We sell electronics learning kits online to schools and parents, and want a four-wheel Arduino robot car as the next one. Most of our returns come from parcels dropped in transit and from plugs put in the wrong place.

1. The car obeys an infrared remote or a phone, follows a line of 20 mm black tape on a pale floor, and avoids obstacles by itself.
2. It does at least 0.4 m/s on a hard floor and can turn round inside a 300 mm circle.
3. It looks for obstacles ahead and up to 90 degrees to each side. One sweep from side to side takes less than a second.
4. Ready to run, it is at most 260 mm long, 175 mm wide and 135 mm high, and weighs at most 1 kg.
5. It runs for two hours at an average of 7 W on two loose, protected, button-top 18650 cells in series (7.4 V), 65 to 70 mm long and up to 18.7 mm across. Cells change without tools. One switch cuts all power.
6. The controller keeps the Uno R3 outline (68.6 x 53.3 mm), mounting holes and 2.54 mm headers, so that our add-on boards fit.
7. The car survives a hand pressing down with 50 N on its open top and a finger pushing with 10 N on the face of its obstacle sensor.
8. It is used indoors, on dry, hard floors with joints up to 1 mm high.
9. It ships unbuilt and survives a 0.8 m drop in its carton. Customers build it with hand tools, without solder or glue, and can replace any broken piece.
10. No plug that fits the wrong place, and no jammed wheel, may destroy anything.
11. We expect 40,000 a year.

The maker should be a general electronics and hardware factory, with board assembly, plastics, sheet metal, machining, casting, cutting and finishing in house or at regular suppliers.

## Design

**What the brief comes down to**

I plan on 850 g, which is 2.1 N a wheel. With rubber on a hard floor (friction about 0.8), a wheel slips at 2.1 x 0.8 x 33.5 = 56 N mm. A 50 N hand 35 mm behind the middle puts most of its load on the rear axle: about 25 N a rear wheel, weight included.

**Turning and driving**

1. *Skid steering.* Steered front wheels at 30 degrees of lock and this 83 mm wheelbase would sweep a circle of about 480 mm. With the two sides driven separately, the car turns about its middle. Its farthest point, the nose, is 118.5 mm out, so it sweeps 237 mm.

2. *Four bought gearmotors, 48:1, with 67 mm wheels.* Wiring and bridge leave the motors about 4.7 V of 7.4 V when running. That gives 200 x 4.7/6 = 157 rpm, or 0.55 m/s. A 120:1 box would give 0.22 m/s, which is too slow. With all wheels held, each motor gives about 0.08 N m on full cells and 0.07 at 7.4 V, more than the 0.056 that slips the tyre. So the car can turn on charged cells.

3. *An aluminium block behind each gearbox.* It is 14 x 5 x 23.8 mm, screwed from below, and holds the axle 12.25 mm above the deck. The lower gearbox nut then clears the deck by 0.3 mm.

4. *Moulded ABS rims with separate rubber tyres.* The tyre is stretched between the flanges. The hub fits the motor's flatted shaft, and one long M2 screw holds it, in the shaft's own thread.

**Two flat decks**

5. *Two black decks of 4 mm, the upper acrylic and the lower polycarbonate, 40 mm apart on six brass standoffs.* On one deck, battery, controller, driver and head would take 43 + 53 + 43 + 41 = 180 of the 233 mm. The rounded ends take 23 more, which leaves 30 mm of open top. With the driver below, a strip of 44 mm stays open behind the controller, except on the right, where the radio reaches 20 mm over it. A moulded tub ships as a hollow box, and one crack scraps all of it. Decks ship flat and are replaced singly.

6. *One outline for both.* The waist is 94 mm, 3.5 mm inside the tyres, and each wheel notch is 72.5 mm long for a 67 mm wheel. The 40 mm gap clears the tallest item below, the driver's heat sink, whose top is 29.6 mm above the lower deck.

**Seeing the line and the obstacle**

7. *Three reflective sensors, 15.5 mm apart.* The pitch is less than the 20 mm tape, so the line can't hide between two sensors. They hang 4.65 mm above the floor. The trimmer's knob is lower, at 3.35 mm. With the rear wheels on a 1 mm joint the nose dips by 0.8 mm, which still leaves the knob room to pass another such joint.

8. *One ultrasonic module on a 9 g servo.* Three fixed modules would need two more sets of leads and still leave gaps between them. At 500 degrees a second, 180 degrees takes 0.36 s. The head's 14 g, all within 29 mm of the axis, take about 2 N mm to reach that speed in 0.05 s; the servo gives 180. The ABS holder sits straight on the spline, and the sonar lead hangs in a free loop behind the axis.

**Power and plugs**

9. *Battery box across the tail.* A moulded ABS box with a latched lid holds the cells, contacts and slide switch. The cells give 2.2 x 7.4 = 16.3 Wh, or 2.3 hours at 7 W.

10. *Driver below, controller and shield above.* The L298N drives each side's two motors in parallel. With all wheels held on full cells it carries 1.28 A a bridge, and with one side alone held 1.5 A, of its 2 A; the sink's heat is still to be worked out. It wastes nearly 2 V of the motors' supply, which the speed figure allows for.

11. *Keyed plugs.* The driver's power socket has three ways with the middle one empty, so it and the motor sockets refuse each other's plugs. Radio and sonar share a four-way plug, with supply and ground in the same places. The battery's plug has the same three ways as the driver's power plug, with the same polarity.

**How the pieces are made**

- Upper deck and servo plate: laser-cut acrylic. Lower deck: milled from polycarbonate sheet, which a laser would char. New hole patterns need no tool.
- Motor blocks: sawn from flat bar, drilled and tapped in two set-ups, tumbled.
- Rims, sensor holder, battery box and lid: injection-moulded ABS with drafted walls. Slides form the side windows, the spline and the tyre's seat.
- Tyres: pressed in natural rubber, in a tool with tread segments.
- Contacts: stamped steel, nickel plated. Their springs are coiled wire.
- Heat sink: extruded 6063, sawn, tapped and anodised.
- Four FR4 boards: assembled in the factory.
- Bought: gearmotors, servo, sonar, radio, cells, switch, connectors, standoffs, spacers and screws.

**How it goes together**

The factory solders the boards and the motors' leads, and finishes the battery box, with contacts and switch staked in. The customer then works in this order:

1. Bolt a block to each gearmotor, and the blocks to the lower deck.
2. Fit the driver and plug in its leads. Hang the line tracker under the nose. Stand up the standoffs.
3. On the upper deck, fit controller, shield, radio, battery box, servo plate and head.
4. Screw the decks together. Bring the control, tracker and power plugs up through the front cable hole, the widest first, and plug them in.
5. Connect sonar, servo and battery, winding the servo lead round the bundle.
6. Stretch on the tyres, push on the wheels and drive their screws.

Wheels come off with one screw each, and the upper deck with six, once the control, tracker, power and servo plugs are pulled.

**Check against the brief**

- Remote, phone, line following and obstacle avoidance: provided for; the last two to be tested on a real floor.
- Speed: 0.55 m/s calculated, to be tested. Turning circle: 237 mm if the car pivots about its middle, to be tested.
- Sweep: met, 90 degrees each way in 0.36 s at the servo's rated speed.
- Size: met, 233 x 155 x about 122 mm over the wires, of 260 x 175 x 135. Mass: about 850 g, an estimate to be weighed.
- Two hours: 2.3 calculated, to be tested. Tool-free cell change: met. Cell size: met in length, which leaves the spring 4.5 to 9.5 mm (solid at 3.9, free at 12); an 18.7 mm cell has 0.1 mm under the lid, to be checked on the first mouldings. One switch: it cuts all battery power, but a USB lead still feeds the controller. Does the buyer accept that for programming?
- Uno R3 format: met by the controller. The car's own shield takes its headers, so an add-on board fits only in the shield's place. Is that enough for the buyer, though the car can't drive without its shield?
- 50 N hand, centred across the car: the pieces below hold on paper; to be tested, together with the gearbox housing. Missed at the deck's edge: there one rear wheel takes about 42 N, and the gearmotor's shaft reaches 67 MPa, the lower deck about 66. An acetal shaft bears about 65, and acrylic breaks near 70, less at cut holes. So the shafts are steel, tapped for a machine screw, and the lower deck is milled polycarbonate, which cost more. That cures the shafts. Polycarbonate bends before it breaks but yields near 62 MPa, so the lower deck must grow to 5 mm, with screws to match: 66 x (4/5)² = 42 MPa. Its sag, and whether it springs back, are then to be tested. The hand must also keep off the radio, so this must lie over the shield, whose sockets then need a new layout.
  - Upper deck: 33 MPa, even if a strip as narrow as its 9 mm side tab carried the load across.
  - Motor block: 27 MPa at its lower cross hole.
  - Lower deck: 25 N x 30 mm from posts to block gives about 40 MPa if only the block's own width, less its holes, carried the load. Polycarbonate yields near 62.
  - Gearmotor's steel shaft: 25 N x 16.5 mm gives about 40 MPa at its flats, against over 200.
- 10 N finger: about 12 MPa at the holder's root, within ABS's 40. The servo's bearing and gears are to be tested.
- 1 mm joints: met, the knob keeps 2.55 mm at worst, or 1.55 once the lower deck has grown down to 5 mm.
- Carton drop: to be tested. Acrylic is brittle, so the packing holds the decks flat. Building without solder or glue: met. Replacing broken pieces: met for all that the customer fits; a soldered component or a staked contact means a new board or box.
- Wrong plugs: missed at the servo's header and the shield's power socket. Elsewhere two ways to do harm are closed, and one at that header is to be tested. A servo plug laid across open pin rows would get its supply reversed, so the shield's rails for jumper wires are socket strips, which no servo plug fits; the wires need pins. A two-way battery plug would fit the driver's motor sockets, if its lead were pulled down that far, so it has three ways. It also fits the driver's power socket, with the right polarity but without the fuse, so the cut-out named below must hold without the fuse too. The servo's plug can still go on its own header turned round. Its supply is the middle pin and stays right, but ground and signal change places; whether servo and controller survive that is to be tested. The header is also three bare pins, at nearly the pitch of the battery's plug. Pushed onto them, that plug puts up to 8.4 V between ground and signal, too much for the controller's 5 V input. The servo's plug can sit one pin aside as well, which can reverse its supply. So the header needs a wall as high as its pins and 8 x 3 mm inside: the servo's plug, 7.6 x 2.6 mm, goes in only straight above the pins, and the battery's, 8.3 x 4.2 mm, not at all. The shield's power socket takes a motor's two-way plug. If that motor jams, it draws about 1.4 A, which may never trip the fuse, so this socket too needs three ways with the middle one empty, in the battery plug's polarity.
- Jammed wheel: missed on paper, and to be tested. The resettable fuse holds 1.5 A and trips by 3 A. A full jam draws 2.9 A on full cells and about 2.6 A at 7.4 V, so the trip time is uncertain. One jammed wheel draws under 2 A in all and may never trip it. A long spin at up to 2 A may also trip it. The driver board needs a timed cut-out that reads each motor's current and switches off a stalled side, whatever program runs; its limits have to be tested so that a spin still passes.
- 40,000 a year: the processes suit it; not costed. Pressed rubber, springs and extrusion lie outside the brief's list of trades: may the factory buy them in?

Two more limits remain. On nearly flat cells the motors' margin over tyre slip is gone: at 6 V each gives about 0.05 N m. A turn on the spot takes less, about 56 x 41.5/76 = 31 N mm a wheel, but is to be tested there. Speed falls to about 0.39 m/s: must 0.4 hold to the end of a charge? A reversal at full speed can briefly pass the bridge's 2 A. No software that brakes first is shown, and a customer's own may not, so the cut-out must also act at once above 2 A.

Five changes aren't in the model that follows yet: the radio over the shield, with the new layout of its sockets, the three-way power socket there, the wall round the servo's header, the driver board's cut-out, and the 5 mm lower deck. I hold back its release for all five, since each mends a missed target.

design.py (build123d, millimetres) builds the pieces and their assembly, and ends with product, the parts list, where each made piece names the folder of its shop programs. Its other words: bodies: what moves as one, the first standing still; joins: how the copies of a body hold; joints: a tree, each at 0 in the pose drawn; holds_by: the pair that keeps a setting, or hand, or load; stops: copies that meet at the end of a range; couples: gears, screws, belts and cables; rolls: how it runs on the floor; springs: their two ends; cables: drawn only; order: each copy with the way it comes from, and how far; show: about six seconds of the product at work; along: threaded on before the wire is fixed; in_place: wound, tied or threaded where it sits; yearly: how many are made in a year; spec: the ratings, loads, sizes and flows of such a product; drives: what moves each axis; unit: two parts of one bought reducer or screw. Part 1 of 3:

FILE: design.py
"""Four-wheel skid-steer robot car. The nose points to -y, the car's left to +x; the origin is on the floor between the axles."""

import math

from build123d import *


ON_BASE = (Align.CENTER, Align.CENTER, Align.MIN)
HANGING = (Align.CENTER, Align.CENTER, Align.MAX)
DRAFT = 0.6
M3_HOLE = 3.4
SPACER_H = 3
PCB_T = 1.6
PCB_HOLE = 3.2

# Screws and nuts: head diameter, head height, key; nut across flats, height
CAP_HEAD = (5.5, 3, 2.5)
SUNK_HEAD = (6.72, 1.86, 2)
PAN_HEADS = {1.6: (3.2, 1.3), 2: (4, 1.6), 3: (5.6, 2.4)}
TAPPING_HEAD = (3.8, 1.6)
NUTS = {1.6: (3.2, 1.3), 2: (4, 1.6), 3: (5.5, 2.4)}

# Running gear
TYRE_R = 33.5
WHEELBASE = 83
TRACK = 128
WHEEL_ANGLE = 16
BLOCK_L, BLOCK_T, BLOCK_H = 14, 5, 23.8
BLOCK_AXLE = 12.25  # above its foot: the lower nut clears the deck by 0.3 with a corner down
BLOCK_PITCH = 8
BLOCK_HOLE = 3.2
BLOCK_TAP_DRILL, BLOCK_THREAD, BLOCK_DRILLED = 2.5, 9, 12  # depths

# Decks
DECK_T = 4
DECK_GAP = 40
WAIST = 94
DECK_W = 133
NOTCH_Y = 77
NOSE_Y, TAIL_Y = -118.5, 114.5
TAB_W = 9
TIP_R, NOTCH_R = 1.2, 1
CABLE_HOLE = 19.5
CABLE_HOLES = [(0, -56.5), (0, 58)]
POSTS = [(side * x, y) for x, y in ((53, -85), (56, 0), (56, 81.5)) for side in (-1, 1)]
POST_AF, POST_THREAD = 4.7, 8
SHORT_POST_H, SHORT_POST_STUD, SHORT_POST_THREAD = 4, 6, 2.6  # an M3 x 6 through the deck enters 2
LOWER_TOP = TYRE_R - BLOCK_AXLE
LOWER_Z = LOWER_TOP - DECK_T
UPPER_Z = LOWER_TOP + DECK_GAP
UPPER_TOP = UPPER_Z + DECK_T

# TT gearmotor: the output is the z axis with the wheel at +z, the motor lies at -x
GEARBOX_W, GEARBOX_T, GEARBOX_WALL = 22.5, 18.8, 1.2
GEARBOX_NOSE, GEARBOX_BACK, NECK_END = 11.2, -26, -37
NECK_T = 17.2
MOUNT_X, MOUNT_PITCH = -20.5, 17.5
CASE_SCREWS = [(-23.4, -5.6), (-23.4, 5.6)]
HOOK_X = -32
SHAFT_D, SHAFT_FLAT, SHAFT_END, SHAFT_THREAD = 5.4, 3.7, 18.4, 6
CAN_D, CAN_T, CAN_WALL = 20.2, 15.2, 0.6
CAN_END, CAP_END, MOTOR_END = -45, -51, -55.3
TERMINAL_X, TERMINAL_Y, TERMINAL_Z = -47.5, 5.6, -9.2
TIE_X, TIE_W = -41, 2.5
STRAP_W, STRAP_T = 8.4, 0.7
GEAR_MODULE = 0.5
STAGES = [(15, 30), (15, 30), (9, 36), (8, 24)]  # pinion and wheel, from the output back to the motor: 48 to 1
PIN_X = -GEAR_MODULE * sum(STAGES[0]) / 2
CROWN_R = GEAR_MODULE * STAGES[3][1] / 2
SHIFT = 0.35  # profile shift: plus on pinions, minus on wheels
GEARBOX_X = (WAIST - GEARBOX_T) / 2
BLOCK_X = WAIST / 2 - GEARBOX_T - BLOCK_T / 2
CORNERS = {"front right": (-1, -1), "front left": (1, -1), "rear right": (-1, 1), "rear left": (1, 1)}
BLOCKS = [(side * BLOCK_X, end * (WHEELBASE / 2 - MOUNT_X)) for side, end in CORNERS.values()]
BLOCK_SCREWS = [(x, y + way * BLOCK_PITCH / 2) for x, y in BLOCKS for way in (-1, 1)]

# Wheel: z is the axle, z = 0 the middle of the tread, +z outboard
RIM_W, FLANGE_R, FLANGE_T, BARREL_R = 26, 26.5, 1.2, 25
SPOKES, SPOKE_BLEND = 5, 0.6
WINDOW_R, LEDGE_Z = 21.5, 6.6
HUB_R, HUB_END, HUB_SEAT = 3.9, -16, 9.5
CROWN = [(8.8, 11.9), (16, 10.9), (24, 7.1)]  # arc over the spokes, as (radius, z)
WHEEL_BACK = [(23.4, 5), (21, 5), (16, 7.8), (9.8, 8.8), (8, 5.8), (HUB_R + 0.3, 5.8)]
SOCKET_FLOOR = GEARBOX_X + SHAFT_END - TRACK / 2
SOCKET_PLAY = 0.06
TYRE_W, TREAD_DEPTH, TREAD_PITCHES = 27, 0.8, 25
TYRE_GRIP = 0.8  # the beads are stretched 3 % over the barrel, and slip at about 0.5 N m
SIDE_RINGS = (28, 28.9)
TREAD_ROOT, SPIRAL_LAG = 30.6, 5  # the shoulder ribs lag by this angle
# Ribs of one tread pitch, as (along the axle, round the tyre); the other side has them turned half round
TREAD_HOOK = [(1.2, -3.7), (-5.2, -3.7), (-6.5, -2.3), (-6.5, 0.9), (-3.2, 3.6), (-3.2, 0), (-2.8, -0.4), (1.6, -0.4), (1.6, -1.6), (-3.5, -1.6), (-4.4, -0.6), (-4.4, 1.1), (-5.3, 0.3), (-5.3, -1.8), (-4.6, -2.5), (1.2, -2.5)]
TREAD_SPIRAL = [(-12.8, 3.6), (-8.6, 3.6), (-7.4, 2.4), (-7.4, -2.4), (-8.6, -3.6), (-12.6, -3.6), (-12.6, 1.5), (-9.5, 1.5), (-9.5, -1.4), (-10.6, -1.4), (-10.6, 0.4), (-11.5, 0.4), (-11.5, -2.4), (-8.6, -2.4), (-8.6, 2.4), (-12.8, 2.4)]

# Micro servo: the ears' underside is z = 0, the output the z axis, the long end lies at -y
SERVO_L, SERVO_W, SERVO_WALL = 22.8, 12.2, 0.7
SERVO_UP, SERVO_DOWN, SERVO_FLOOR = 6.8, -15.9, -11.5
SERVO_MID = SERVO_W / 2 - SERVO_L / 2
EARS_L, EAR_T, EAR_PITCH = 32.3, 2.5, 28
COLLAR_TOP, SPLINE_TOP = 10.8, 13.8
SPLINE_D, SPLINE_TEETH = 4.8, 21
SERVO_STAGES = [(7, 23, 0.4), (8, 32, 0.3), (10, 38, 0.25), (10, 50, 0.2)]  # pinion, wheel, module: 250 to 1
SERVO_CENTRES = 6  # between the gears' axes
SERVO_LEAD_Z = -12.5
EAR_HOLES = [(0, SERVO_MID + way * EAR_PITCH / 2) for way in (-1, 1)]

# Servo plate and head, about the pan axis
PAN_X, PAN_Y = 1, -84.7
PAN = -30
PLATE_T, PLATE_W, PLATE_L, PLATE_OFFSET = 3, 32.5, 40.5, -6.5
PLATE_WINDOW = (13.2, 25)  # passes the servo with its lead folded against its end
PLATE_SCREWS = [(-19, SERVO_MID + k * 15.5) for k in (-1, 0, 1)]
SERVO_Z = UPPER_TOP + PLATE_T
HOLDER_Z = 13.6  # its lower edge, above the servo's ears
HOLDER_W, HOLDER_H, HOLDER_T = 50.5, 34, 2.5
HOLDER_FOOT_W, HOLDER_FOOT_H = 32.5, 9.5
HOLDER_BACK = -2.1
HOLDER_WINDOW = (16.5, 11, 11.5)  # width, height, centre above the lower edge
NECK_D, NECK_H, HOLDER_SEAT = 7, 2.4, 1.8
GUSSET_T, GUSSET_PITCH = 1.2, 5.6
SONAR_W, SONAR_H, SONAR_T = 45, 20, 1.2
SONAR_UP = 22  # centre above the holder's lower edge
SONAR_BOSS = 1.8
SONAR_HOLES = [(x * 21, z * 8.5) for x in (-1, 1) for z in (-1, 1)]
SONAR_SLOT, SONAR_SLANT = 1.2, 26  # slanted slots take the HC-SR04's patterns from 41 x 16.5 to 43 x 17.5
SONAR_SLOTS = [Location((x, z, 0), math.copysign(SONAR_SLANT, x * z)) for x, z in SONAR_HOLES]
NUT_TRAP_W, NUT_TRAP_DEPTH = 3.3, 1.3
SONAR_CANS, SONAR_CAN_D, SONAR_CAN_L = 26, 16, 12
SONAR_PINS = -8.4

# Keyed sockets and plugs: JST XH; their solder tails end at the board
XH_PITCH, XH_H, XH_FRONT, XH_BACK, XH_WALL = 2.5, 7, 2.35, -3.4, 0.8
XH_FLOOR, XH_MATED = 2, 9.8
XH_ANGLED_UP, XH_ANGLED_OUT = -XH_BACK, 2.2
ANGLED = Location((0, -XH_ANGLED_OUT, XH_ANGLED_UP), (90, 0, 0))
PITCH, PIN, PIN_GRIP = 2.54, 0.64, 0.6  # pin strips: a square pin, and the opening that grips it
STRIP_H, FEMALE_H = 2.54, 8.7
PIN_TAIL, PIN_HOLE = 3, 1

# Controller and shield: Arduino Uno R3 outline, holes and headers. A seat is (x, y, angle) of the middle of a part's pins
UNO_AT = (28.4, 12.6)
UNO_Z = UPPER_TOP + SPACER_H
UNO_W = 53.34
UNO_END = [(66.04, 0), (66.04, 2.54), (68.58, 5.08), (68.58, 37.85), (66.04, 40.39), (66.04, 51.82), (64.52, UNO_W)]
UNO_SCREWS = [(66.04, 7.62), (66.04, 35.56), (13.97, 2.54)]
UNO_SPARE_HOLE = (15.24, 50.8)
UNO_HEADERS = {"power": (8, (36.83, 2.54, 0)), "analog": (6, (57.15, 2.54, 0)), "low": (8, (54.61, 50.8, 180)), "high": (10, (30.23, 50.8, 180))}
SHIELD_Z = UNO_Z + PCB_T + FEMALE_H + STRIP_H
SHIELD_START = 4.6
# The battery's socket has three ways with the middle one empty, like the driver's power socket, so that its plug fits no motor socket
SHIELD_SOCKETS = {"battery": (3, (10, 2.7, 180)), "power": (2, (36.2, 29.2, 0)), "sonar": (4, (33.5, 14.4, 90)), "radio": (4, (61, 17.3, 0)), "tracker": (5, (38.5, 40.9, 0)), "control": (6, (53.7, 29.2, 0))}
SERVO_HEADER = (57.5, 41, 0)
PIN_ROWS = {"signal": (20.8, 28, 90), "ground": (18.26, 28, 90), "supply": (15.72, 28, 90)}
SHORT_ROWS = {"SPI": (6.6, 21.5, 90), "serial": (9.14, 21.5, 90), "I2C": (11.68, 21.5, 90)}  # spare ports with one pin-out: ground, 5 V, four signals
IR_SEAT = (49.5, 12.5, 0)
RADIO_W, RADIO_L, RADIO_T, RADIO_UP = 15.4, 40, 1.2, 12.2
RADIO_CAPACITORS = [(x, y) for x in (-5, -2, 5.5) for y in (-8, -5)]

# Motor driver
DRIVER_W, DRIVER_Y = 43, -1
DRIVER_Z = LOWER_TOP + SPACER_H
DRIVER_HOLES = [(x * 18.5, y * 18.5) for x in (-1, 1) for y in (-1, 1)]
# The power socket has a third, empty way between its two, so that it and the motor sockets refuse each other's plugs
DRIVER_SOCKETS = {"power": (3, (-9, -17.3, 0)), "control": (6, (5.2, -17.3, 0)), "front right": (2, (-17.5, -10.8, 270)), "front left": (2, (17.5, -10.8, 90)), "rear right": (2, (-17.5, -2.8, 270)), "rear left": (2, (17.5, -2.8, 90))}
BRIDGE_Y = 4.4  # front row of the L298N's legs
BRIDGE_BACK, BRIDGE_HOLE_Z = 9.6, 17.5  # Multiwatt 15: tab behind that row, its hole above the board
SINK_W, SINK_H, SINK_BASE = 23.6, 25, 2.4
SINK_LAND = 4.5  # the base is this thick between the middle fins, for the screw
SINK_FINS, SINK_FIN_L, SINK_FIN_T, SINK_WING = 6, 6.6, 1.2, 7

# Line tracker, hung parts down under the nose; its +y is forward
TRACKER_Y = -96.75
TRACKER_W, TRACKER_L = 47, 32
TRACKER_TOP = LOWER_Z - SHORT_POST_H
TRACKER_HOLES = [(x * 20.5, y * 12.75) for x in (-1, 1) for y in (-1, 1)]
TRACKER_EYES = [(k * 15.5, 0, 0) for k in (-1, 0, 1)]
EYE_PEGS, EYE_PEG_HOLE = 3.8, 2.5  # TCRT5000 clips
TRIMMER_SEAT = (0, 11, 0)
TRACKER_SOCKET = (0, -7, 0)

# Battery box, about the middle of its underside
BOX_AT = (2, 78.2)
BOX_L, BOX_W, BOX_H = 93, 43, 22.5
BOX_WALL, SIDE_WALL, BOX_FLOOR, BOX_SEAM, BOX_R, LID_T = 1.5, 1.7, 2, 13, 1.5, 1.2
LID_WALL = 1.3  # its sides, above the rebate
BOX_FILLET, LID_FILLET, RIB_FILLET = BOX_FLOOR / 2, LID_T / 2, BOX_FLOOR / 4  # inside corners
BOX_PLAY = 0.2  # between its moulded and stamped pieces
BOX_END = 2 - BOX_L / 2  # inner face of the tall end wall
BOX_SCREWS = [(x, y) for x in (-27.5, 12.5) for y in (-13.6, 11)]
BOX_SCREW_SUNK = 0.1
RIB_T, PARTITION_T, GUIDE_T, GUIDE_H = 1.1, 1.5, 1.2, 6.5
LEDGE_H = 1.5  # the contacts stand on ledges in their guides, clear of the floor's fillet
CONTACT_Z = BOX_FLOOR + LEDGE_H
LUG_L, LUG_T, LUG_H = 1.6, 0.9, 2  # heat-staked to half this height over the contacts and the switch
LIP_T, LIP_H, LIP_PLAY = 0.6, 1, 0.15  # guides the lid along the seam
LATCH_W, LATCH_Z, LATCH_H, LATCH_DIP = 9, 18.8, 1.1, 0.9  # the tongue may dip this far; its barb needs 0.5
HEEL_W, LEAD_IN = 5, 0.8  # the tongue's root passes between the cells
HOOK_W, HOOK_H, HOOK_Z = 5, 1.4, 16.5
CELL_D, CELL_L, CELL_Y = 18.5, 68, 10.2  # protected button-top 18650; the bay takes 65 to 70 long and 18.7 across
SADDLES, SADDLE_H = (-33, -22, 7, 18), 0.5  # ribs that keep the cells off the screws' heads
CELL_Z = BOX_FLOOR + SADDLE_H + CELL_D / 2
CONTACT_T, CONTACT_W, CONTACT_H, TAG_W, TAG_H, TAG_HOLE = 0.5, 12, 12.5, 4, 17, 1.6
TAG_HOLE_Z, SHOULDER_W = 14.5, 1.5
PIP_D, PIP_H, PIP_Z = 3.4, 0.6, CELL_Z - CONTACT_Z  # meets a cell's button or centres a spring; a reversed cell stops 0.7 short of it
SPRING_D, SPRING_WIRE, SPRING_FITTED, SPRING_FREE = 7, 0.6, 6.5, 12  # 7.9 N, which keeps a cell on its contact in a knock of 18 g; solid at 3.9
BRIDGE_X = BOX_END + 0.12  # the wall leans in by its draft
PARTITION_X = BRIDGE_X + 2 * CONTACT_T + SPRING_FITTED + CELL_L + PIP_H
SWITCH_L, SWITCH_D, SWITCH_H, SWITCH_TRAVEL, SWITCH_PITCH = 12.7, 6.4, 6.6, 2.2, 4.7  # slide switch 1101M2, its pins cropped
LEVER_W, LEVER_H = 3.6, 3
SWITCH_X, SWITCH_Y, SWITCH_Z = BOX_L / 2 - BOX_WALL - 0.1, 10, BOX_SEAM - SWITCH_H / 2
LEAD_Y, LEAD_Z = -14, 4.6

WIRE_D, SERVO_WIRE_D = 1.3, 1.1


def row(count, pitch):
    return [(k - (count - 1) / 2) * pitch for k in range(count)]


def seat(place, z=PCB_T):
    x, y, angle = place
    return Location((x, y, z), (0, 0, angle))


def uno_xy(x, y):
    return UNO_AT[0] - x, UNO_AT[1] - y


# ---------------------------------------------------------------- chassis

def deck_outline():
    with BuildSketch() as outline:
        for end, y in ((-1, NOSE_Y), (1, TAIL_Y)):
            with BuildLine():
                ThreePointArc((-DECK_W / 2, end * NOTCH_Y), (0, y), (DECK_W / 2, end * NOTCH_Y))
                Line((DECK_W / 2, end * NOTCH_Y), (-DECK_W / 2, end * NOTCH_Y))
            make_face()
        fillet(outline.vertices(), TIP_R)
        Rectangle(WAIST, 2 * NOTCH_Y + 2)
        SlotOverall(DECK_W - 1, TAB_W)
        fillet([v for v in outline.vertices() if abs(abs(v.X) - WAIST / 2) < 0.01], NOTCH_R)
        with Locations(*CABLE_HOLES):
            Circle(CABLE_HOLE / 2, mode=Mode.SUBTRACT)
        with Locations(*POSTS):
            Circle(M3_HOLE / 2, mode=Mode.SUBTRACT)
    return outline.sketch


def make_lower_deck():
    with BuildPart() as deck:
        extrude(deck_outline(), amount=DECK_T, dir=(0, 0, 1))
        with Locations(*BLOCK_SCREWS, *[(x, y + DRIVER_Y) for x, y in DRIVER_HOLES], *[(x, y + TRACKER_Y) for x, y in TRACKER_HOLES]):
            Hole(M3_HOLE / 2)
    return deck.part


def make_upper_deck():
    with BuildPart() as deck:
        extrude(deck_outline(), amount=DECK_T, dir=(0, 0, 1))
        with Locations(*[uno_xy(*hole) for hole in UNO_SCREWS], *[(x + BOX_AT[0], y + BOX_AT[1]) for x, y in BOX_SCREWS], *[(x + PAN_X, y + PAN_Y) for x, y in PLATE_SCREWS]):
            Hole(M3_HOLE / 2)
        with BuildSketch():  # opening for the servo and the heads of its screws
            with Locations((PAN_X, PAN_Y + SERVO_MID)):
                RectangleRounded(SERVO_W + 2, SERVO_L + 3, 1)
                SlotCenterToCenter(EAR_PITCH + 1, 5, rotation=90)
        extrude(amount=DECK_T, mode=Mode.SUBTRACT)
    return deck.part


def make_servo_plate():
    with BuildPart() as plate:
        with BuildSketch():
            with Locations((PLATE_OFFSET, SERVO_MID)):
                RectangleRounded(PLATE_W, PLATE_L, 2.5)
            with Locations((0, SERVO_MID)):
                RectangleRounded(*PLATE_WINDOW, 1, mode=Mode.SUBTRACT)
                SlotCenterToCenter(EAR_PITCH, 2.2, rotation=90, mode=Mode.SUBTRACT)  # the M2 holes open into the window, where a web would burn away
        extrude(amount=PLATE_T)
        with Locations(*PLATE_SCREWS):
            Hole(M3_HOLE / 2)
    return plate.part


def make_motor_block():
    with BuildPart() as block:
        Box(BLOCK_T, BLOCK_L, BLOCK_H, align=ON_BASE)
        with GridLocations(0, BLOCK_PITCH, 1, 2):
            Hole(BLOCK_TAP_DRILL / 2, BLOCK_DRILLED)
            Cylinder(1.5, BLOCK_THREAD, align=ON_BASE, mode=Mode.SUBTRACT)  # M3
        with Locations(Plane(origin=(0, 0, BLOCK_AXLE), x_dir=(0, 1, 0), z_dir=(1, 0, 0))):
            with GridLocations(0, MOUNT_PITCH, 1, 2):
                Hole(BLOCK_HOLE / 2)  # TT gearbox mount
    return block.part


# ---------------------------------------------------------------- wheel

def flatted(play=0):
    """Section of the TT gearmotor's shaft."""
    with BuildSketch() as section:
        Circle((SHAFT_D + play) / 2)
        Rectangle(SHAFT_FLAT + play, 2 * SHAFT_D, mode=Mode.INTERSECT)
    return section.sketch


def make_rim():
    edge, bead, back = RIM_W / 2, RIM_W / 2 - FLANGE_T, WHEEL_BACK[0][1]
    with BuildPart() as rim:
        with BuildSketch(Plane.XZ) as web:
            with BuildLine():
                Polyline(CROWN[2], (CROWN[2][0], back), *WHEEL_BACK[1:],
                         (HUB_R, HUB_END), (1.7, HUB_END), (1.5, HUB_SEAT - 2), (1.15, HUB_SEAT - 2), (1.15, HUB_SEAT),  # hub
                         (4.2, HUB_SEAT), (4.6, 7.6), (7, 7.6), CROWN[0])  # dish
                ThreePointArc(*CROWN)
            make_face()
            fillet([web.vertices().sort_by_distance((*corner, 0))[0] for corner in (CROWN[0], (4.2, HUB_SEAT), (7, 7.6))], 0.8)
        revolve(axis=Axis.Z)
        with BuildSketch(Plane.XY.offset(back), mode=Mode.PRIVATE) as window:
            Polygon((0, -10.2), (22, -30), (-22, -30), align=None)
            fillet(window.vertices().sort_by(Axis.Y)[-1], 3.4)
        opening = extrude(window.sketch, amount=edge - back, dir=(0, 0, 1), taper=-5, mode=Mode.PRIVATE)
        with PolarLocations(0, SPOKES):
            add(opening, mode=Mode.SUBTRACT)
        crown = rim.faces().filter_by(GeomType.REVOLUTION).sort_by(SortBy.AREA)[-1]
        fillet(crown.edges().filter_by(GeomType.BSPLINE), SPOKE_BLEND)
        with BuildSketch(Plane.XZ) as barrel:
            Polygon((WINDOW_R, back), (WINDOW_R + 0.15, LEDGE_Z), (23.2, LEDGE_Z),  # ledge round the windows
                    (23.7, 11.4), (24.3, edge), (FLANGE_R, edge), (FLANGE_R, bead + 0.1), (BARREL_R, bead),  # outer lip
                    (BARREL_R, -bead), (FLANGE_R, -bead - 0.1), (FLANGE_R, -edge), (23.7, -edge), WHEEL_BACK[0], align=None)
            fillet(barrel.vertices().group_by(Axis.Y)[-1], 0.7)
        revolve(axis=Axis.Z)
        with Locations((0, 0, 12)), PolarLocations(13.3, SPOKES, start_angle=90):
            Sphere(0.95, rotation=(0, 270, 0), mode=Mode.SUBTRACT)  # dimples
        extrude(Plane.XY.offset(HUB_END) * flatted(SOCKET_PLAY), amount=SOCKET_FLOOR - HUB_END, mode=Mode.SUBTRACT)  # TT shaft, 5.4 with flats 3.7 apart
        loft([Plane.XY.offset(HUB_END) * flatted(0.7), Plane.XY.offset(HUB_END + 0.6) * flatted(SOCKET_PLAY)], mode=Mode.SUBTRACT)
    return rim.part


def tyre_section(depth):
    """The tyre's section, with its crown lowered by depth."""
    bore, bead, side, crown = BARREL_R - TYRE_GRIP, RIM_W / 2 - FLANGE_T, TYRE_W / 2 - depth / 4, TYRE_R - depth
    rings = [corner for r in SIDE_RINGS for corner in ((r - 0.25, side), (r, side - 0.25), (r + 0.25, side))]
    outside = [(bore, bead - 2.8), (bore, bead - 0.6), (BARREL_R, bead), (FLANGE_R + 0.1, bead + 0.1), (FLANGE_R + 0.1, 12.8), (27.4, side), *rings, (crown - 1.2, side), (crown, 4)]
    inside = [(30.5, 4), (30, 9.6), (28.8, 11.4), (27.4, bead - 2.2)]
    with BuildSketch(Plane.XZ) as section:
        Polygon(*outside, *[(r, -z) for r, z in outside[::-1] + inside[::-1]], *inside, align=None)
        fillet([v for v in section.vertices() if abs(v.X - crown + 1.2) < 0.01], 3 - depth)
    return section.sketch


def make_tyre():
    root = Plane(origin=(TREAD_ROOT, 0, 0), x_dir=(0, 0, 1), z_dir=(1, 0, 0)).location
    with BuildPart(mode=Mode.PRIVATE) as ribs:
        for way in (1, -1):
            for outline, lag in ((TREAD_HOOK, 0), (TREAD_SPIRAL, SPIRAL_LAG)):
                with BuildSketch(Rot(0, 0, way * lag) * root):
                    Polygon(*[(way * a, way * b) for a, b in outline], align=None)
                extrude(amount=4)
        revolve(Rot(0, 0, -30) * tyre_section(0), axis=Axis.Z, revolution_arc=60, mode=Mode.INTERSECT)
    with BuildPart() as tyre:
        revolve(tyre_section(TREAD_DEPTH), axis=Axis.Z)
        with PolarLocations(0, TREAD_PITCHES):
            add(ribs.part)
    return tyre.part


# ---------------------------------------------------------------- gearmotor, bought as a unit

def gear_outline(teeth, module, shift, start):
    """Involute teeth of 20 degrees; the middle of the first lies at the angle start."""
    pressure, pitch_r = math.radians(20), module * teeth / 2
    base, root, tip = pitch_r * math.cos(pressure), pitch_r - module * (1.25 - shift), pitch_r + module * (0.85 + shift - 0.1 * (teeth < 11))

    def at(radius, tooth, flank):
        roll = math.acos(min(base / radius, 1))
        half = (math.pi / 2 + 2 * shift * math.tan(pressure) - 0.14) / teeth + math.tan(pressure) - pressure - math.tan(roll) + roll
        angle = math.radians(start) + 2 * math.pi * tooth / teeth + flank * half
        return radius * math.cos(angle), radius * math.sin(angle)

    foot, edges = max(root, base - 0.3 * module), []
    for k in range(teeth):
        edges += [Edge.make_three_point_arc(at(foot, k, -1), at((foot + tip) / 2, k, -1), at(tip, k, -1)), Edge.make_line(at(tip, k, -1), at(tip, k, 1)),
                  Edge.make_three_point_arc(at(tip, k, 1), at((foot + tip) / 2, k, 1), at(foot, k, 1))]
        gap = [at(foot, k, 1), *([at(root, k, 1), at(root, k + 1, -1)] if root < foot else []), at(foot, k + 1, -1)]
        edges += [Edge.make_line(a, b) for a, b in zip(gap, gap[1:])]
    return Face(Wire(edges))


def pinion_face(teeth, module, toward, z):
    return Pos(0, 0, z) * gear_outline(teeth, module, SHIFT, toward)


def wheel_face(teeth, module, toward, z):
    return Pos(0, 0, z) * gear_outline(teeth, module, -SHIFT, toward + 180 / teeth)


def can_section(x, grow=0, thickness=CAN_T):
    with BuildSketch(Plane.YZ.offset(x)) as section:
        Circle(CAN_D / 2 + grow)
        Rectangle(2 * CAN_D, thickness + 2 * grow, mode=Mode.INTERSECT)
    return section.sketch


def gearbox_half(side):
    """side 1 faces the wheel, -1 the motor block."""
    length, inside = GEARBOX_NOSE - GEARBOX_BACK, GEARBOX_T / 2 - GEARBOX_WALL
    holes = [(MOUNT_X, y) for y in row(2, MOUNT_PITCH)]
    with BuildPart() as half:
        with BuildSketch() as plan:
            with Locations((GEARBOX_NOSE - length / 2, 0)):
                Rectangle(length, GEARBOX_W)
            fillet(plan.vertices().group_by(Axis.X)[-1], 5)
        extrude(amount=GEARBOX_T / 2, both=True)
        chamfer(half.edges().group_by(Axis.Z)[0] + half.edges().group_by(Axis.Z)[-1], 0.3)
        with BuildSketch():  # room for the gears
            add(plan.sketch)
            offset(amount=-GEARBOX_WALL)
            with Locations(*holes):
                Circle(2.6, mode=Mode.SUBTRACT)
            with Locations(*CASE_SCREWS):
                Circle(2.2, mode=Mode.SUBTRACT)
            with Locations((-24, -8.5), (-24, 8.5)):
                Rectangle(5, 5, mode=Mode.SUBTRACT)
        extrude(amount=inside, both=True, mode=Mode.SUBTRACT)
        extrude(can_section(GEARBOX_BACK, 1), amount=GEARBOX_BACK - NECK_END, dir=(-1, 0, 0))  # neck
        extrude(can_section(GEARBOX_BACK), amount=GEARBOX_BACK - NECK_END, dir=(-1, 0, 0), mode=Mode.SUBTRACT)
        with Locations((GEARBOX_BACK, 0, 0)):
            Cylinder(3.1, 4, rotation=(0, 90, 0), mode=Mode.SUBTRACT)
        with Locations((GEARBOX_NOSE + 2.5, 0, 0)):  # lug
            Box(5, 5, 2.6)
            Hole(1.3)
        with Locations((HOOK_X, 0, side * (NECK_T / 2 + 0.7))):  # hook for the strap
            Box(2.2, 4.6, 1.4)
        for x, radius, below, above in ((0, 4, -1.4, 7.5), (PIN_X, 2, -4.2, 7.6)):  # bearing bosses
            with Locations((x, 0, -inside)):
                Cylinder(radius, inside + below, align=ON_BASE)
            with Locations((x, 0, inside)):
                Cylinder(radius, inside - above, align=HANGING)
        with Locations((PIN_X, 0, GEARBOX_T / 2)):
            Cylinder(2, 2, align=ON_BASE)  # locating peg
        with Locations((PIN_X, 0, 0)):
            Cylinder(1, 2 * inside + 0.6, mode=Mode.SUBTRACT)
        Hole(SHAFT_D / 2 + 0.05)
        with Locations(*holes):
            Hole(1.55)
        with Locations((0, 0, GEARBOX_T / 2)), Locations(*CASE_SCREWS):
            if side > 0:
                CounterBoreHole(1.05, 2, 2)
            else:
                Hole(1, GEARBOX_T - 2)
        split(bisect_by=Plane.XY, keep=Keep.TOP if side > 0 else Keep.BOTTOM)
    return half.part


def make_gearbox_outer_half():
    return gearbox_half(1)


def make_gearbox_inner_half():
    return gearbox_half(-1)


def make_output_shaft():
    with BuildPart() as shaft:
        extrude(flatted(), amount=SHAFT_END, both=True)
        chamfer(shaft.edges().group_by(Axis.Z)[0] + shaft.edges().group_by(Axis.Z)[-1], 0.3)
        Cylinder(SHAFT_D / 2, GEARBOX_T + 1)
        extrude(wheel_face(STAGES[0][1], GEAR_MODULE, 180, 4.9), amount=2.5)
        with Locations((0, 0, SHAFT_END - SHAFT_THREAD / 2), (0, 0, SHAFT_THREAD / 2 - SHAFT_END)):
            Cylinder(1, SHAFT_THREAD, mode=Mode.SUBTRACT)  # M2, for the wheel's screw
    return shaft.part


def make_pin_gear():
    with BuildPart() as gear:
        extrude(wheel_face(STAGES[1][1], GEAR_MODULE, 0, 2.9), amount=1.7)
        extrude(pinion_face(STAGES[0][0], GEAR_MODULE, 0, 4.6), amount=2.9)
        with Locations((0, 0, 2.9)):
            Cylinder(2, 1.6, align=HANGING)
        Hole(1.05)
    return gear.part


def make_idler_gear():
    with BuildPart() as gear:
        extrude(wheel_face(STAGES[2][1], GEAR_MODULE, 180, -1.3), amount=2.2)
        extrude(pinion_face(STAGES[1][0], GEAR_MODULE, 180, 0.9), amount=3.9)
        Hole(SHAFT_D / 2 + 0.05)
    return gear.part


def make_crown_gear():
    teeth = STAGES[3][1]
    with BuildPart() as gear:
        with Locations((0, 0, -2.8)):
            Cylinder(CROWN_R + 0.8, 1.3, align=HANGING)
        extrude(pinion_face(STAGES[2][0], GEAR_MODULE, 0, -2.8), amount=4)
        with BuildSketch(Plane.YZ.offset(CROWN_R - 0.5), mode=Mode.PRIVATE) as flanks:
            Polygon((-0.48, -2.8), (0.48, -2.8), (0.1, -1.8), (-0.1, -1.8), align=None)
        tooth = extrude(flanks.sketch, amount=1.1, mode=Mode.PRIVATE)
        with PolarLocations(0, teeth, start_angle=180 / teeth):
            add(tooth)
        Hole(1.05)
    return gear.part


def make_gear_pin():
    with BuildPart() as pin:
        Cylinder(1, GEARBOX_T - 2 * GEARBOX_WALL + 0.6)
    return pin.part


def make_motor_pinion():
    with BuildPart() as pinion:
        extrude(Plane.YZ * pinion_face(STAGES[3][0], GEAR_MODULE, 270, PIN_X - CROWN_R - 3.5), amount=4.5)
        Cylinder(1, 50, rotation=(0, 90, 0), mode=Mode.SUBTRACT)
    return pinion.part


def make_motor_can():
    with BuildPart() as can:
        extrude(can_section(GEARBOX_BACK), amount=GEARBOX_BACK - CAN_END, dir=(-1, 0, 0))
        extrude(can_section(GEARBOX_BACK - CAN_WALL, -CAN_WALL), amount=GEARBOX_BACK - CAN_END, dir=(-1, 0, 0), mode=Mode.SUBTRACT)
        with Locations(*[(CAN_END - 1, y, 0) for y in row(2, CAN_D - CAN_WALL - 0.05)]):
            Box(2.6, CAN_WALL - 0.05, 2.2)  # tabs that hold the end cap
        with Locations(Plane.YZ.offset(GEARBOX_BACK)):
            Cylinder(3.05, 1.6, align=ON_BASE)  # front bush
            Hole(1.03)
    return can.part


def make_motor_magnet():
    with BuildPart() as magnet:
        with BuildSketch(Plane.YZ.offset(GEARBOX_BACK - 3)):
            Circle(CAN_D / 2 - CAN_WALL)
            Circle(6.7, mode=Mode.SUBTRACT)
            Polygon((0, 0), (12, -12), (12, 12), align=None, mode=Mode.INTERSECT)
        extrude(amount=-13)
    return magnet.part


def make_motor_rotor():
    with BuildPart() as rotor:
        with BuildSketch(Plane.YZ.offset(GEARBOX_BACK - 5)):  # three laminated poles
            Circle(6.4)
            Circle(5.4, mode=Mode.SUBTRACT)
            with PolarLocations(6, 3, start_angle=60):
                Rectangle(2, 1.8, mode=Mode.SUBTRACT)
            with PolarLocations(3, 3):
                Rectangle(5.4, 1.8)
        extrude(amount=-9)
        with Locations(Plane.YZ.offset(GEARBOX_BACK - 9.5)), PolarLocations(3.1, 3):
            Box(3, 4.4, 13)  # windings
        with Locations(Plane.YZ.offset(MOTOR_END)):
            Cylinder(1, PIN_X - CROWN_R + 1 - MOTOR_END, align=ON_BASE)
        with Locations(Plane.YZ.offset(TERMINAL_X)):
            Cylinder(2, 4.6)  # commutator
    return rotor.part


def make_motor_end_cap():
    with BuildPart() as cap:
        extrude(can_section(CAN_END), amount=CAN_END - CAP_END, dir=(-1, 0, 0))
        fillet(cap.edges().group_by(Axis.X)[0], 1)
        extrude(can_section(CAN_END, -1.2), amount=CAN_END - CAP_END - 1, dir=(-1, 0, 0), mode=Mode.SUBTRACT)
        with BuildSketch(Plane.YZ.offset(CAP_END)):  # rear bush
            Circle(5)
            with Locations((0, 5)):
                Rectangle(10, 2, mode=Mode.SUBTRACT)
        extrude(amount=-2.3)
        with Locations((CAP_END, 0, -3.3)):
            Box(6, 5.5, 1, mode=Mode.SUBTRACT)  # vent
        with Locations(Plane.YZ.offset(CAP_END)):
            Hole(1.03)
        with Locations(*[(CAN_END - 3, y, 0) for y in row(2, CAN_D)]):
            Box(6, 1.2, 2.6, mode=Mode.SUBTRACT)  # where the can is staked
        with Locations(*[(TERMINAL_X, y, -7) for y in row(2, 2 * TERMINAL_Y)]):
            Box(2, 0.3, 4, mode=Mode.SUBTRACT)
    return cap.part


def make_motor_brush():
    """Solder tag and leaf in one."""
    with BuildPart() as brush:
        with BuildSketch(Plane.YZ.offset(TERMINAL_X)):
            Polygon((TERMINAL_Y + 0.15, TERMINAL_Z), (TERMINAL_Y + 0.15, -4.4), (2.3, -1.9), (2.3, 1.5), (2.03, 1.5), (2.03, -2.05), (TERMINAL_Y - 0.15, -4.55), (TERMINAL_Y - 0.15, TERMINAL_Z), align=None)
        extrude(amount=1, both=True)
    return brush.part


def make_motor_strap():
    inner = [(HOOK_X + 3.5, NECK_T / 2), (TIE_X - 2, NECK_T / 2), (CAP_END + 0.6, CAN_T / 2 + 0.1), (CAP_END, CAN_T / 2 - 0.5)]
    outer = [(CAP_END - STRAP_T, CAN_T / 2 - 0.2), (CAP_END + 0.3, CAN_T / 2 + 0.1 + STRAP_T), (TIE_X - 2, NECK_T / 2 + STRAP_T), (HOOK_X + 3.5, NECK_T / 2 + STRAP_T)]
    with BuildPart() as strap:
        with BuildSketch(Plane.XZ):
            Polygon(*inner, *[(x, -z) for x, z in inner[::-1] + outer[::-1]], *outer, align=None)
        extrude(amount=STRAP_W / 2, both=True)
        with Locations(Plane.YZ.offset(CAP_END)):
            Cylinder(7.2, STRAP_T, align=HANGING)
            Cylinder(5.1, 2, mode=Mode.SUBTRACT)
        with Locations((HOOK_X - 0.9, 0, 0)):
            Box(4, 5, GEARBOX_T + 2, mode=Mode.SUBTRACT)
    return strap.part


def make_cable_tie():
    with BuildPart() as tie:
        with BuildSketch(Plane.YZ.offset(TIE_X)):
            with Locations((0, -NECK_T / 2 - 1.2)):
                RectangleRounded(STRAP_W + 1.6, 3.8, 1)
                Rectangle(STRAP_W, 2.4, mode=Mode.SUBTRACT)
        extrude(amount=TIE_W / 2, both=True)
        with Locations((TIE_X, STRAP_W / 2 + 1, -NECK_T / 2 - 3.4)):
            Box(4, 3.6, 3.2)
            Box(TIE_W, 0.8, 6)
    return tie.part


# ---------------------------------------------------------------- servo, bought as a unit

def spline(play=0):
    """Micro servo spline, 4.8 across, 21 teeth."""
    radii = [SPLINE_D / 2 + play, SPLINE_D / 2 - 0.25 + play]
    with BuildSketch() as section:
        Polygon(*[(radii[k % 2] * math.sin(math.pi * k / SPLINE_TEETH), radii[k % 2] * math.cos(math.pi * k / SPLINE_TEETH)) for k in range(2 * SPLINE_TEETH, 0, -1)], align=None)
    return section.sketch


def servo_shell(bottom, top, room_bottom, room_top):
    with BuildPart() as shell:
        with BuildSketch(Plane.XY.offset(bottom)), Locations((0, SERVO_MID)):
            RectangleRounded(SERVO_W, SERVO_L, 0.6)
        extrude(amount=top - bottom)
        with Locations((0, SERVO_MID, room_bottom)):
            Box(SERVO_W - 2 * SERVO_WALL, SERVO_L - 2 * SERVO_WALL, room_top - room_bottom, align=ON_BASE, mode=Mode.SUBTRACT)
    return shell.part


def make_servo_top():
    with BuildPart() as top:
        add(servo_shell(EAR_T, SERVO_UP, EAR_T, SERVO_UP - SERVO_WALL))
        for y, radius in ((0, 5.9), (-SERVO_CENTRES, 2.8)):
            with Locations((0, y, SERVO_UP)):
                Cylinder(radius, COLLAR_TOP - SERVO_UP, align=ON_BASE)
        for y, radius in ((0, 5.2), (-SERVO_CENTRES, 2.1)):
            with Locations((0, y, EAR_T)):
                Cylinder(radius, COLLAR_TOP - EAR_T - 1, align=ON_BASE, mode=Mode.SUBTRACT)
        with Locations((0, -SERVO_CENTRES, COLLAR_TOP - 0.4)):
            Cylinder(0.5, 1, align=HANGING, mode=Mode.SUBTRACT)
        Hole(SPLINE_D / 2 + 0.05)
    return top.part


def make_servo_case():
    with BuildPart() as case:
        with BuildSketch(), Locations((0, SERVO_MID)):
            RectangleRounded(SERVO_W, EARS_L, 0.6)
            Rectangle(SERVO_W - 1, SERVO_L - 1, mode=Mode.SUBTRACT)
        extrude(amount=EAR_T)
        add(servo_shell(SERVO_FLOOR, EAR_T, SERVO_FLOOR, -0.6))
        with Locations((0, SERVO_MID, 0.4)):  # the gears stand on a partition
            Box(SERVO_W - 2 * SERVO_WALL, SERVO_L - 2 * SERVO_WALL, EAR_T, align=ON_BASE, mode=Mode.SUBTRACT)
        with Locations(*EAR_HOLES):
            Hole(1.1)
        with Locations(*[(0, y + math.copysign(1.5, y), 0) for _, y in EAR_HOLES]):
            Box(1, 3, 3 * EAR_T, mode=Mode.SUBTRACT)
        with Locations((0, 0), (0, -2 * SERVO_CENTRES)):
            Hole(0.75)
        with Locations((0, -SERVO_CENTRES)):
            Hole(0.5)
    return case.part


def make_servo_floor():
    with BuildPart() as floor:
        add(servo_shell(SERVO_DOWN, SERVO_FLOOR, SERVO_DOWN + SERVO_WALL, SERVO_FLOOR))
        with Locations((0, SERVO_W / 2, SERVO_LEAD_Z)):
            Box(4.2, 2, 2, mode=Mode.SUBTRACT)
    return floor.part


def make_servo_motor():
    with BuildPart() as motor:
        with BuildSketch(Plane.XY.offset(-0.6)), Locations((0, -2 * SERVO_CENTRES)):
            Circle(5)
            Rectangle(10, 8, mode=Mode.INTERSECT)
        extrude(amount=-12)
        with Locations((0, -2 * SERVO_CENTRES, -0.6)):
            Hole(0.55, 3)
    return motor.part


def make_servo_board():
    """The amplifier, with the potentiometer that reads the output."""
    with BuildPart() as board:
        with Locations((0, 0, -0.6)):
            Cylinder(4.8, 4.5, align=HANGING)
            Hole(0.75, 3)
        with Locations(*[(x, -1, -5) for x in row(3, 2.5)]):
            Box(0.8, 0.4, 8, align=HANGING)
        with Locations((0, -1, SERVO_LEAD_Z - 0.5)):
            Box(10, 11, 0.8, align=HANGING)
        with Locations((0, -4, SERVO_LEAD_Z - 0.5)):
            Box(5, 4, 1.5, align=ON_BASE)
    return board.part


def make_servo_pin():
    with BuildPart() as pin:
        with Locations((0, 0, -0.6)):
            Cylinder(0.5, COLLAR_TOP + 0.2, align=ON_BASE)
    return pin.part


def make_servo_pinion():
    with BuildPart() as pinion:
        extrude(pinion_face(SERVO_STAGES[3][0], SERVO_STAGES[3][2], 90, 0.5), amount=1.1)
        with Locations((0, 0, 0.5)):
            Cylinder(0.5, 4, align=HANGING)
    return pinion.part


def servo_gear(stage, wheel_toward, pinion_toward, bottom, step, top, bore):
    with BuildPart() as gear:
        extrude(wheel_face(*SERVO_STAGES[stage][1:], wheel_toward, bottom), amount=step - bottom)
        extrude(pinion_face(SERVO_STAGES[stage - 1][0], SERVO_STAGES[stage - 1][2], pinion_toward, step), amount=top - step)
        Hole(bore / 2)
    return gear.part


def make_servo_first_gear():
    return servo_gear(3, 270, 90, 0.5, 1.5, 3.2, 1.08)


def make_servo_second_gear():
    return servo_gear(2, 270, 270, 1.8, 3, 5.6, 1.46)


def make_servo_third_gear():
    return servo_gear(1, 90, 90, 3.3, 5.4, 9.7, 1.08)


def make_servo_output():
    with BuildPart() as output:
        extrude(wheel_face(*SERVO_STAGES[0][1:], 270, 5.7), amount=4)
        with Locations((0, 0, 9.7)):
            Cylinder(SPLINE_D / 2, COLLAR_TOP - 9.6, align=ON_BASE)
        extrude(Plane.XY.offset(COLLAR_TOP) * spline(), amount=SPLINE_TOP - COLLAR_TOP)
        with Locations((0, 0, 5.7)):
            Cylinder(0.7, 9.2, align=HANGING)  # turns the potentiometer
        with Locations((0, 0, SPLINE_TOP)):
            Hole(0.8, 6)
    return output.part

# ---------------------------------------------------------------- head

def make_sensor_holder():
    """z is the pan axis, z = 0 the lower edge; the face looks to -y."""
    width, height, up = HOLDER_WINDOW
    spline_end = SPLINE_TOP - HOLDER_Z
    back = Plane.XZ.offset(-HOLDER_BACK)
    with BuildPart() as holder:
        with BuildSketch(back) as plate:
            Rectangle(HOLDER_FOOT_W, HOLDER_H, align=(Align.CENTER, Align.MIN))
            with Locations((0, HOLDER_H)):
                Rectangle(HOLDER_W, HOLDER_H - HOLDER_FOOT_H, align=(Align.CENTER, Align.MAX))
            with Locations((0, up)):
                Rectangle(width, height, mode=Mode.SUBTRACT)
            fillet(plate.vertices(), 1)
        extrude(amount=HOLDER_T, taper=2)
        with BuildSketch(back.offset(HOLDER_T)), Locations((0, SONAR_UP)), Locations(*SONAR_SLOTS):
            SlotCenterToCenter(SONAR_SLOT, 3.8)
        extrude(amount=SONAR_BOSS, taper=2)
        with BuildSketch(back), Locations((0, SONAR_UP)), Locations(*SONAR_SLOTS):
            SlotCenterToCenter(SONAR_SLOT, 1.8)  # HC-SR04 corner holes
        extrude(amount=HOLDER_T + SONAR_BOSS, taper=-1, mode=Mode.SUBTRACT)
        with BuildSketch(back), Locations((0, SONAR_UP)), Locations(*SONAR_SLOTS), GridLocations(SONAR_SLOT, 0, 2, 1):
            RegularPolygon(NUT_TRAP_W / 2, 6, major_radius=False)  # keeps the nut from turning
        extrude(amount=NUT_TRAP_DEPTH, taper=1, mode=Mode.SUBTRACT)
        with BuildSketch():  # shelf for the centre screw
            Circle(NECK_D / 2)
            Polygon((-NECK_D / 2, 0), (-NECK_D / 2 - 0.1, HOLDER_BACK), (NECK_D / 2 + 0.1, HOLDER_BACK), (NECK_D / 2, 0), align=None)
        extrude(amount=HOLDER_SEAT)
        for x in row(2, GUSSET_PITCH):
            with BuildSketch(Plane.YZ.offset(x)):  # gussets beside the screw's head
                Polygon((HOLDER_BACK, HOLDER_SEAT), (0.6, HOLDER_SEAT), (HOLDER_BACK, up - height / 2 - 0.2), align=None)
            extrude(amount=GUSSET_T / 2, both=True)
        Cone(NECK_D / 2 - 0.1, NECK_D / 2, NECK_H, align=HANGING)
        extrude(Plane.XY.offset(spline_end) * spline(0.02), amount=-NECK_H - spline_end, mode=Mode.SUBTRACT)
        with Locations((0, 0, -NECK_H)):
            Cone(SPLINE_D / 2 + 0.15, SPLINE_D / 2 - 0.25, 0.4, align=ON_BASE, mode=Mode.SUBTRACT)
        with Locations((0, 0, HOLDER_SEAT)):
            Hole(1.1, HOLDER_SEAT)
    return holder.part


def make_sonar_board():
    with BuildPart() as board:
        Box(SONAR_W, SONAR_H, SONAR_T, align=ON_BASE)
        with Locations(*SONAR_HOLES):
            Hole(0.9)
    return board.part


def make_sonar_can():
    with BuildPart() as can:
        Cylinder(SONAR_CAN_D / 2, SONAR_CAN_L, align=ON_BASE)
        fillet(can.edges().sort_by(Axis.Z)[-1], 0.5)
        with Locations((0, 0, SONAR_CAN_L)):
            Hole(6.5, SONAR_CAN_L - 3)
        with Locations((0, 0, 3)):
            Cone(1, 3.5, 5, align=ON_BASE)  # resonator
    return can.part


def make_sonar_mesh():
    with BuildPart() as mesh:
        with BuildSketch():
            Circle(6.5)
            with Locations(*[(x, y) for x in row(9, 1.3) for y in row(9, 1.3) if math.hypot(x, y) < 5.6]):
                Rectangle(0.7, 0.7, mode=Mode.SUBTRACT)
        extrude(amount=-0.3)
    return mesh.part


def make_solder_joint():
    with BuildPart() as joint:
        Cone(0.9, 0.3, 1.2, align=ON_BASE)
    return joint.part


def make_crystal():
    with BuildPart() as crystal:
        with BuildSketch():
            SlotOverall(11, 4.6)
        extrude(amount=0.6)
        with BuildSketch():
            SlotOverall(10, 3.7)
        extrude(amount=3.5)
        fillet(crystal.edges().group_by(Axis.Z)[-1], 0.4)
    return crystal.part


def make_chip(length, width, height):
    with BuildPart() as chip:
        Box(length, width, height, align=ON_BASE)
        chamfer(chip.edges().group_by(Axis.Z)[-1], 0.2)
    return chip.part


# ---------------------------------------------------------------- battery box

def box_plan(z, inset=0):
    with BuildSketch(Plane.XY.offset(z)) as plan:
        RectangleRounded(BOX_L - 2 * inset, BOX_W - 2 * inset, max(BOX_R - inset, 0.4))
    return plan.sketch


def box_roof():
    """The outer shape above the seam, shared by the lid and the tall end wall."""
    with BuildPart() as roof:
        extrude(box_plan(BOX_SEAM), amount=BOX_H - BOX_SEAM, taper=DRAFT)
        fillet(roof.edges().group_by(Axis.Z)[-1], BOX_R - 0.2)
    return roof.part


def box_room(start, end, wall, depth, radius):
    """A drafted room between two x, from the seam up or down, rounded in every corner."""
    with BuildPart() as room:
        with BuildSketch(Plane.XY.offset(BOX_SEAM)), Locations(((start + end) / 2, 0)):
            Rectangle(end - start, BOX_W - 2 * wall)
        extrude(amount=depth, taper=DRAFT)
        fillet([edge for edge in room.edges() if abs(edge.center().Z - BOX_SEAM) > 0.1], radius)
    return room.part


def make_battery_box(staked=True):
    """As it stands in the car; before it is staked, its lugs stand upright."""
    inner_y, inner_x = BOX_W / 2 - SIDE_WALL, BOX_L / 2 - BOX_WALL
    floor, slot, pocket = Plane.XY.offset(BOX_FLOOR), CONTACT_T + BOX_PLAY, SWITCH_D + BOX_PLAY / 2
    lean = (BOX_SEAM - BOX_FLOOR) * math.tan(math.radians(DRAFT))
    # Guides beside each edge of the contacts and the switch: the wall's x, the way out of it, the guide's y, and its side
    contact_guides = [(wall, way, y + side * (CONTACT_W + BOX_PLAY) / 2, side) for wall, way in ((BRIDGE_X, 1), (PARTITION_X, -1))
                      for y in (-CELL_Y, CELL_Y) for side in (-1, 1) if way < 0 or y * side > 0]
    switch_guides = [(SWITCH_X, -1, SWITCH_Y + side * (SWITCH_L + BOX_PLAY) / 2, side) for side in (-1, 1)]
    with BuildPart() as box:
        extrude(box_plan(BOX_SEAM), amount=-BOX_SEAM, taper=DRAFT)
        fillet(box.edges().group_by(Axis.Z)[0], 0.8)
        add(split(box_roof(), bisect_by=Plane.YZ.shift_origin((0, 0, BOX_SEAM)).offset(BOX_END).rotated((0, -DRAFT, 0)), keep=Keep.BOTTOM, mode=Mode.PRIVATE))
        for start, end in ((BOX_END, PARTITION_X + lean), (PARTITION_X + PARTITION_T - lean, inner_x)):  # bays for the cells and the switch
            add(box_room(start, end, SIDE_WALL, BOX_FLOOR - BOX_SEAM, BOX_FILLET), mode=Mode.SUBTRACT)
        with BuildSketch(Plane.YZ.offset(BOX_END - 0.2)):  # the seam's lip
            for side in (-1, 1):
                corners = [(0, 0), (LIP_T, 0), (LIP_T - 0.02, LIP_H - 0.3), (LIP_T - 0.25, LIP_H), (0.02, LIP_H)]
                Polygon(*[(side * (inner_y + a), BOX_SEAM + b) for a, b in corners][::side], align=None)
        extrude(amount=inner_x - BOX_END)
        # the post that hooks the lid
        with BuildSketch(floor), Locations((inner_x - 0.55, 0)):
            Rectangle(1.3, HOOK_W + 1)
        extrude(amount=HOOK_Z + HOOK_H + 0.1 - BOX_FLOOR, taper=DRAFT)
        with BuildSketch(Plane.YZ.offset(inner_x - 0.5)), Locations((0, HOOK_Z + HOOK_H / 2)):
            Rectangle(HOOK_W, HOOK_H)
        extrude(amount=1.8, taper=2)
        chamfer(box.edges(Select.LAST).group_by(Axis.X)[-1].filter_by(Axis.Z), LEAD_IN)
        # ribs that hold the contacts, the cells and the switch
        for guides, gap, top, lug in ((contact_guides, slot, CONTACT_Z + GUIDE_H, (-0.3, LUG_L)), (switch_guides, pocket, BOX_SEAM, (SWITCH_D / 2 - LUG_L, SWITCH_D / 2 + LUG_L))):
            with BuildSketch(floor):
                for wall, way, y, side in guides:
                    corners = [(-0.6, 0), (gap, 0), (gap, -1.1), (gap + RIB_T, -1.1), (gap + RIB_T, GUIDE_T), (-0.6, GUIDE_T)]
                    Polygon(*[(wall + way * a, y + side * b) for a, b in corners][::way * side], align=None)
            extrude(amount=top - BOX_FLOOR, dir=(0, 0, 1), taper=DRAFT)
            with BuildSketch(Plane.XY.offset(top)):
                for wall, way, y, side in guides:
                    with Locations((wall + way * sum(lug) / 2, y + side * (GUIDE_T - LUG_T * staked) / 2)):
                        Rectangle(lug[1] - lug[0], 2 * LUG_T if staked else LUG_T)
            extrude(amount=LUG_H / 2 if staked else LUG_H)
        with BuildSketch(floor), Locations(*[(wall + way * slot / 2, y - side * 0.3) for wall, way, y, side in contact_guides]):
            Rectangle(slot + 0.6, RIB_T + 0.1)
        extrude(amount=LEDGE_H, taper=DRAFT)
        with BuildSketch(floor), Locations((-7, 0)):
            Rectangle(50, 1.4)
        extrude(amount=CELL_D / 2, taper=DRAFT)
        fillet(box.edges(Select.LAST).group_by(Axis.Z)[0], RIB_FILLET)
        with BuildSketch(floor), Locations(*[(x, y) for x in SADDLES for y in (-CELL_Y, CELL_Y)]):
            Rectangle(RIB_T, 8)
        extrude(amount=SADDLE_H, taper=5)
        with BuildSketch(floor), Locations((SWITCH_X - SWITCH_D / 2 + 0.3, SWITCH_Y)):
            Rectangle(SWITCH_D + 0.6, RIB_T + 0.1)
        extrude(amount=BOX_SEAM - SWITCH_H - BOX_FLOOR, taper=DRAFT)
        with BuildSketch(Plane.XY.offset(SWITCH_Z - LEVER_H / 2 - 0.3)), Locations((inner_x + 1, SWITCH_Y)):
            Rectangle(2.4, LEVER_W + SWITCH_TRAVEL + 1)
        extrude(amount=SWITCH_H, taper=-3, mode=Mode.SUBTRACT)  # notch for its lever
        with BuildSketch(Plane.YZ.offset(inner_x - 0.3)), Locations((LEAD_Y, LEAD_Z)):
            SlotOverall(4, 2)
        extrude(amount=3, taper=-2, mode=Mode.SUBTRACT)  # the leads leave here
        for x, step in ((BOX_END + 0.2, 0), (BOX_END - 0.9, 0.7)):  # latch window, stepped for the barb
            with BuildSketch(Plane.YZ.offset(x)), Locations((0, LATCH_Z - LATCH_DIP)):
                Rectangle(LATCH_W + 2 * BOX_PLAY + step / 2, LATCH_DIP + LATCH_H + step, align=(Align.CENTER, Align.MIN))
            extrude(amount=-3, taper=-2, mode=Mode.SUBTRACT)
        with Locations(floor), Locations(*BOX_SCREWS):
            CounterSinkHole(M3_HOLE / 2, SUNK_HEAD[0] / 2 + BOX_SCREW_SUNK, BOX_FLOOR, 90)
    return box.part


def make_battery_lid():
    inner_y, inner_x, ceiling = BOX_W / 2 - SIDE_WALL, BOX_L / 2 - BOX_WALL + 0.35, BOX_H - LID_T
    start, back = BOX_END + 0.1, LATCH_Z + LATCH_H - 0.05
    tip, neck = BOX_END - 1.95, BOX_END - 0.3
    with BuildPart(mode=Mode.PRIVATE) as tongue:  # the latch, with its barb
        with BuildSketch(Plane.XZ):
            Polygon((start + 1.3, ceiling + 0.1), (start + 0.1, ceiling + 0.1), (start + 0.05, back), (BOX_END - 1.1, back), (BOX_END - 1.15, back + 0.55),
                    (BOX_END - 1.3, back + 0.55), (tip, back - 0.05), (tip, LATCH_Z), (start + 1.2, LATCH_Z), align=None)
        extrude(amount=LATCH_W / 2, both=True)
        with BuildSketch():
            half = [(tip, LATCH_W / 2 - LEAD_IN), (tip + LEAD_IN, LATCH_W / 2), (neck - 0.3, LATCH_W / 2), (neck, HEEL_W / 2), (start + 2, HEEL_W / 2)]
            Polygon(*[(x, -y) for x, y in half], *half[::-1], align=None)
        extrude(amount=BOX_H, mode=Mode.INTERSECT)
    with BuildPart() as lid:
        add(box_roof())
        split(bisect_by=Plane.YZ.offset(start), keep=Keep.TOP)
        add(box_room(-BOX_L / 2, inner_x, LID_WALL, ceiling - BOX_SEAM, LID_FILLET), mode=Mode.SUBTRACT)
        with BuildSketch(Plane.XY.offset(BOX_SEAM)), Locations((inner_x - BOX_L / 2 - 1.1, 0)):  # rebate for the box's lip
            Rectangle(BOX_L + 2, 2 * (inner_y + LIP_T + LIP_PLAY))
        extrude(amount=LIP_H + LIP_PLAY, taper=DRAFT, mode=Mode.SUBTRACT)
        add(tongue.part)
        with BuildSketch(Plane.YZ.offset(inner_x - 0.3)), Locations((0, HOOK_Z + HOOK_H / 2)):  # takes the box's hook
            Rectangle(HOOK_W + 2 * BOX_PLAY, HOOK_H + 2 * BOX_PLAY)
        extrude(amount=3, taper=-2, mode=Mode.SUBTRACT)
    return lid.part


def contact_outline(places):
    """Corners of a contact plate with a shoulder on each edge for the box's lugs, and a solder tag over each cell."""
    edge = [(CONTACT_W / 2, 0), (CONTACT_W / 2, GUIDE_H), (CONTACT_W / 2 - SHOULDER_W, GUIDE_H), (CONTACT_W / 2 - SHOULDER_W, CONTACT_H)]
    corners = [(places[-1] + x, y) for x, y in edge]
    for x in places[::-1]:
        corners += [(x + TAG_W / 2, CONTACT_H), (x + TAG_W / 2, TAG_H), (x - TAG_W / 2, TAG_H), (x - TAG_W / 2, CONTACT_H)]
    return [*corners, *[(places[0] - x, y) for x, y in edge[::-1]]]


def contact(places):
    with BuildPart() as plate:
        with BuildSketch() as blank:
            Polygon(*contact_outline(places), align=None)
            fillet(blank.vertices(), 0.5)
        extrude(amount=CONTACT_T)
        with Locations(*[(x, TAG_HOLE_Z) for x in places]):
            Hole(TAG_HOLE / 2)
        for z, mode in ((CONTACT_T, Mode.ADD), (0, Mode.SUBTRACT)):
            with Locations(*[(x, PIP_Z, z) for x in places]):
                Cone(PIP_D / 2 + PIP_H, PIP_D / 2, PIP_H, align=ON_BASE, mode=mode)
    return plate.part


def make_end_contact():
    return contact([0])


def make_bridge_contact():
    return contact([-CELL_Y, CELL_Y])


def make_contact_spring():
    with BuildPart() as spring:
        Cylinder(SPRING_D / 2, SPRING_FITTED, align=ON_BASE)
        Hole(SPRING_D / 2 - SPRING_WIRE)
    return spring.part


def make_cell():
    with BuildPart() as cell:
        Cylinder(CELL_D / 2, CELL_L - 1.2, align=ON_BASE)
        chamfer(cell.edges().filter_by(GeomType.CIRCLE), 0.4)
        Cylinder(3.3, CELL_L, align=ON_BASE)
    return cell.part
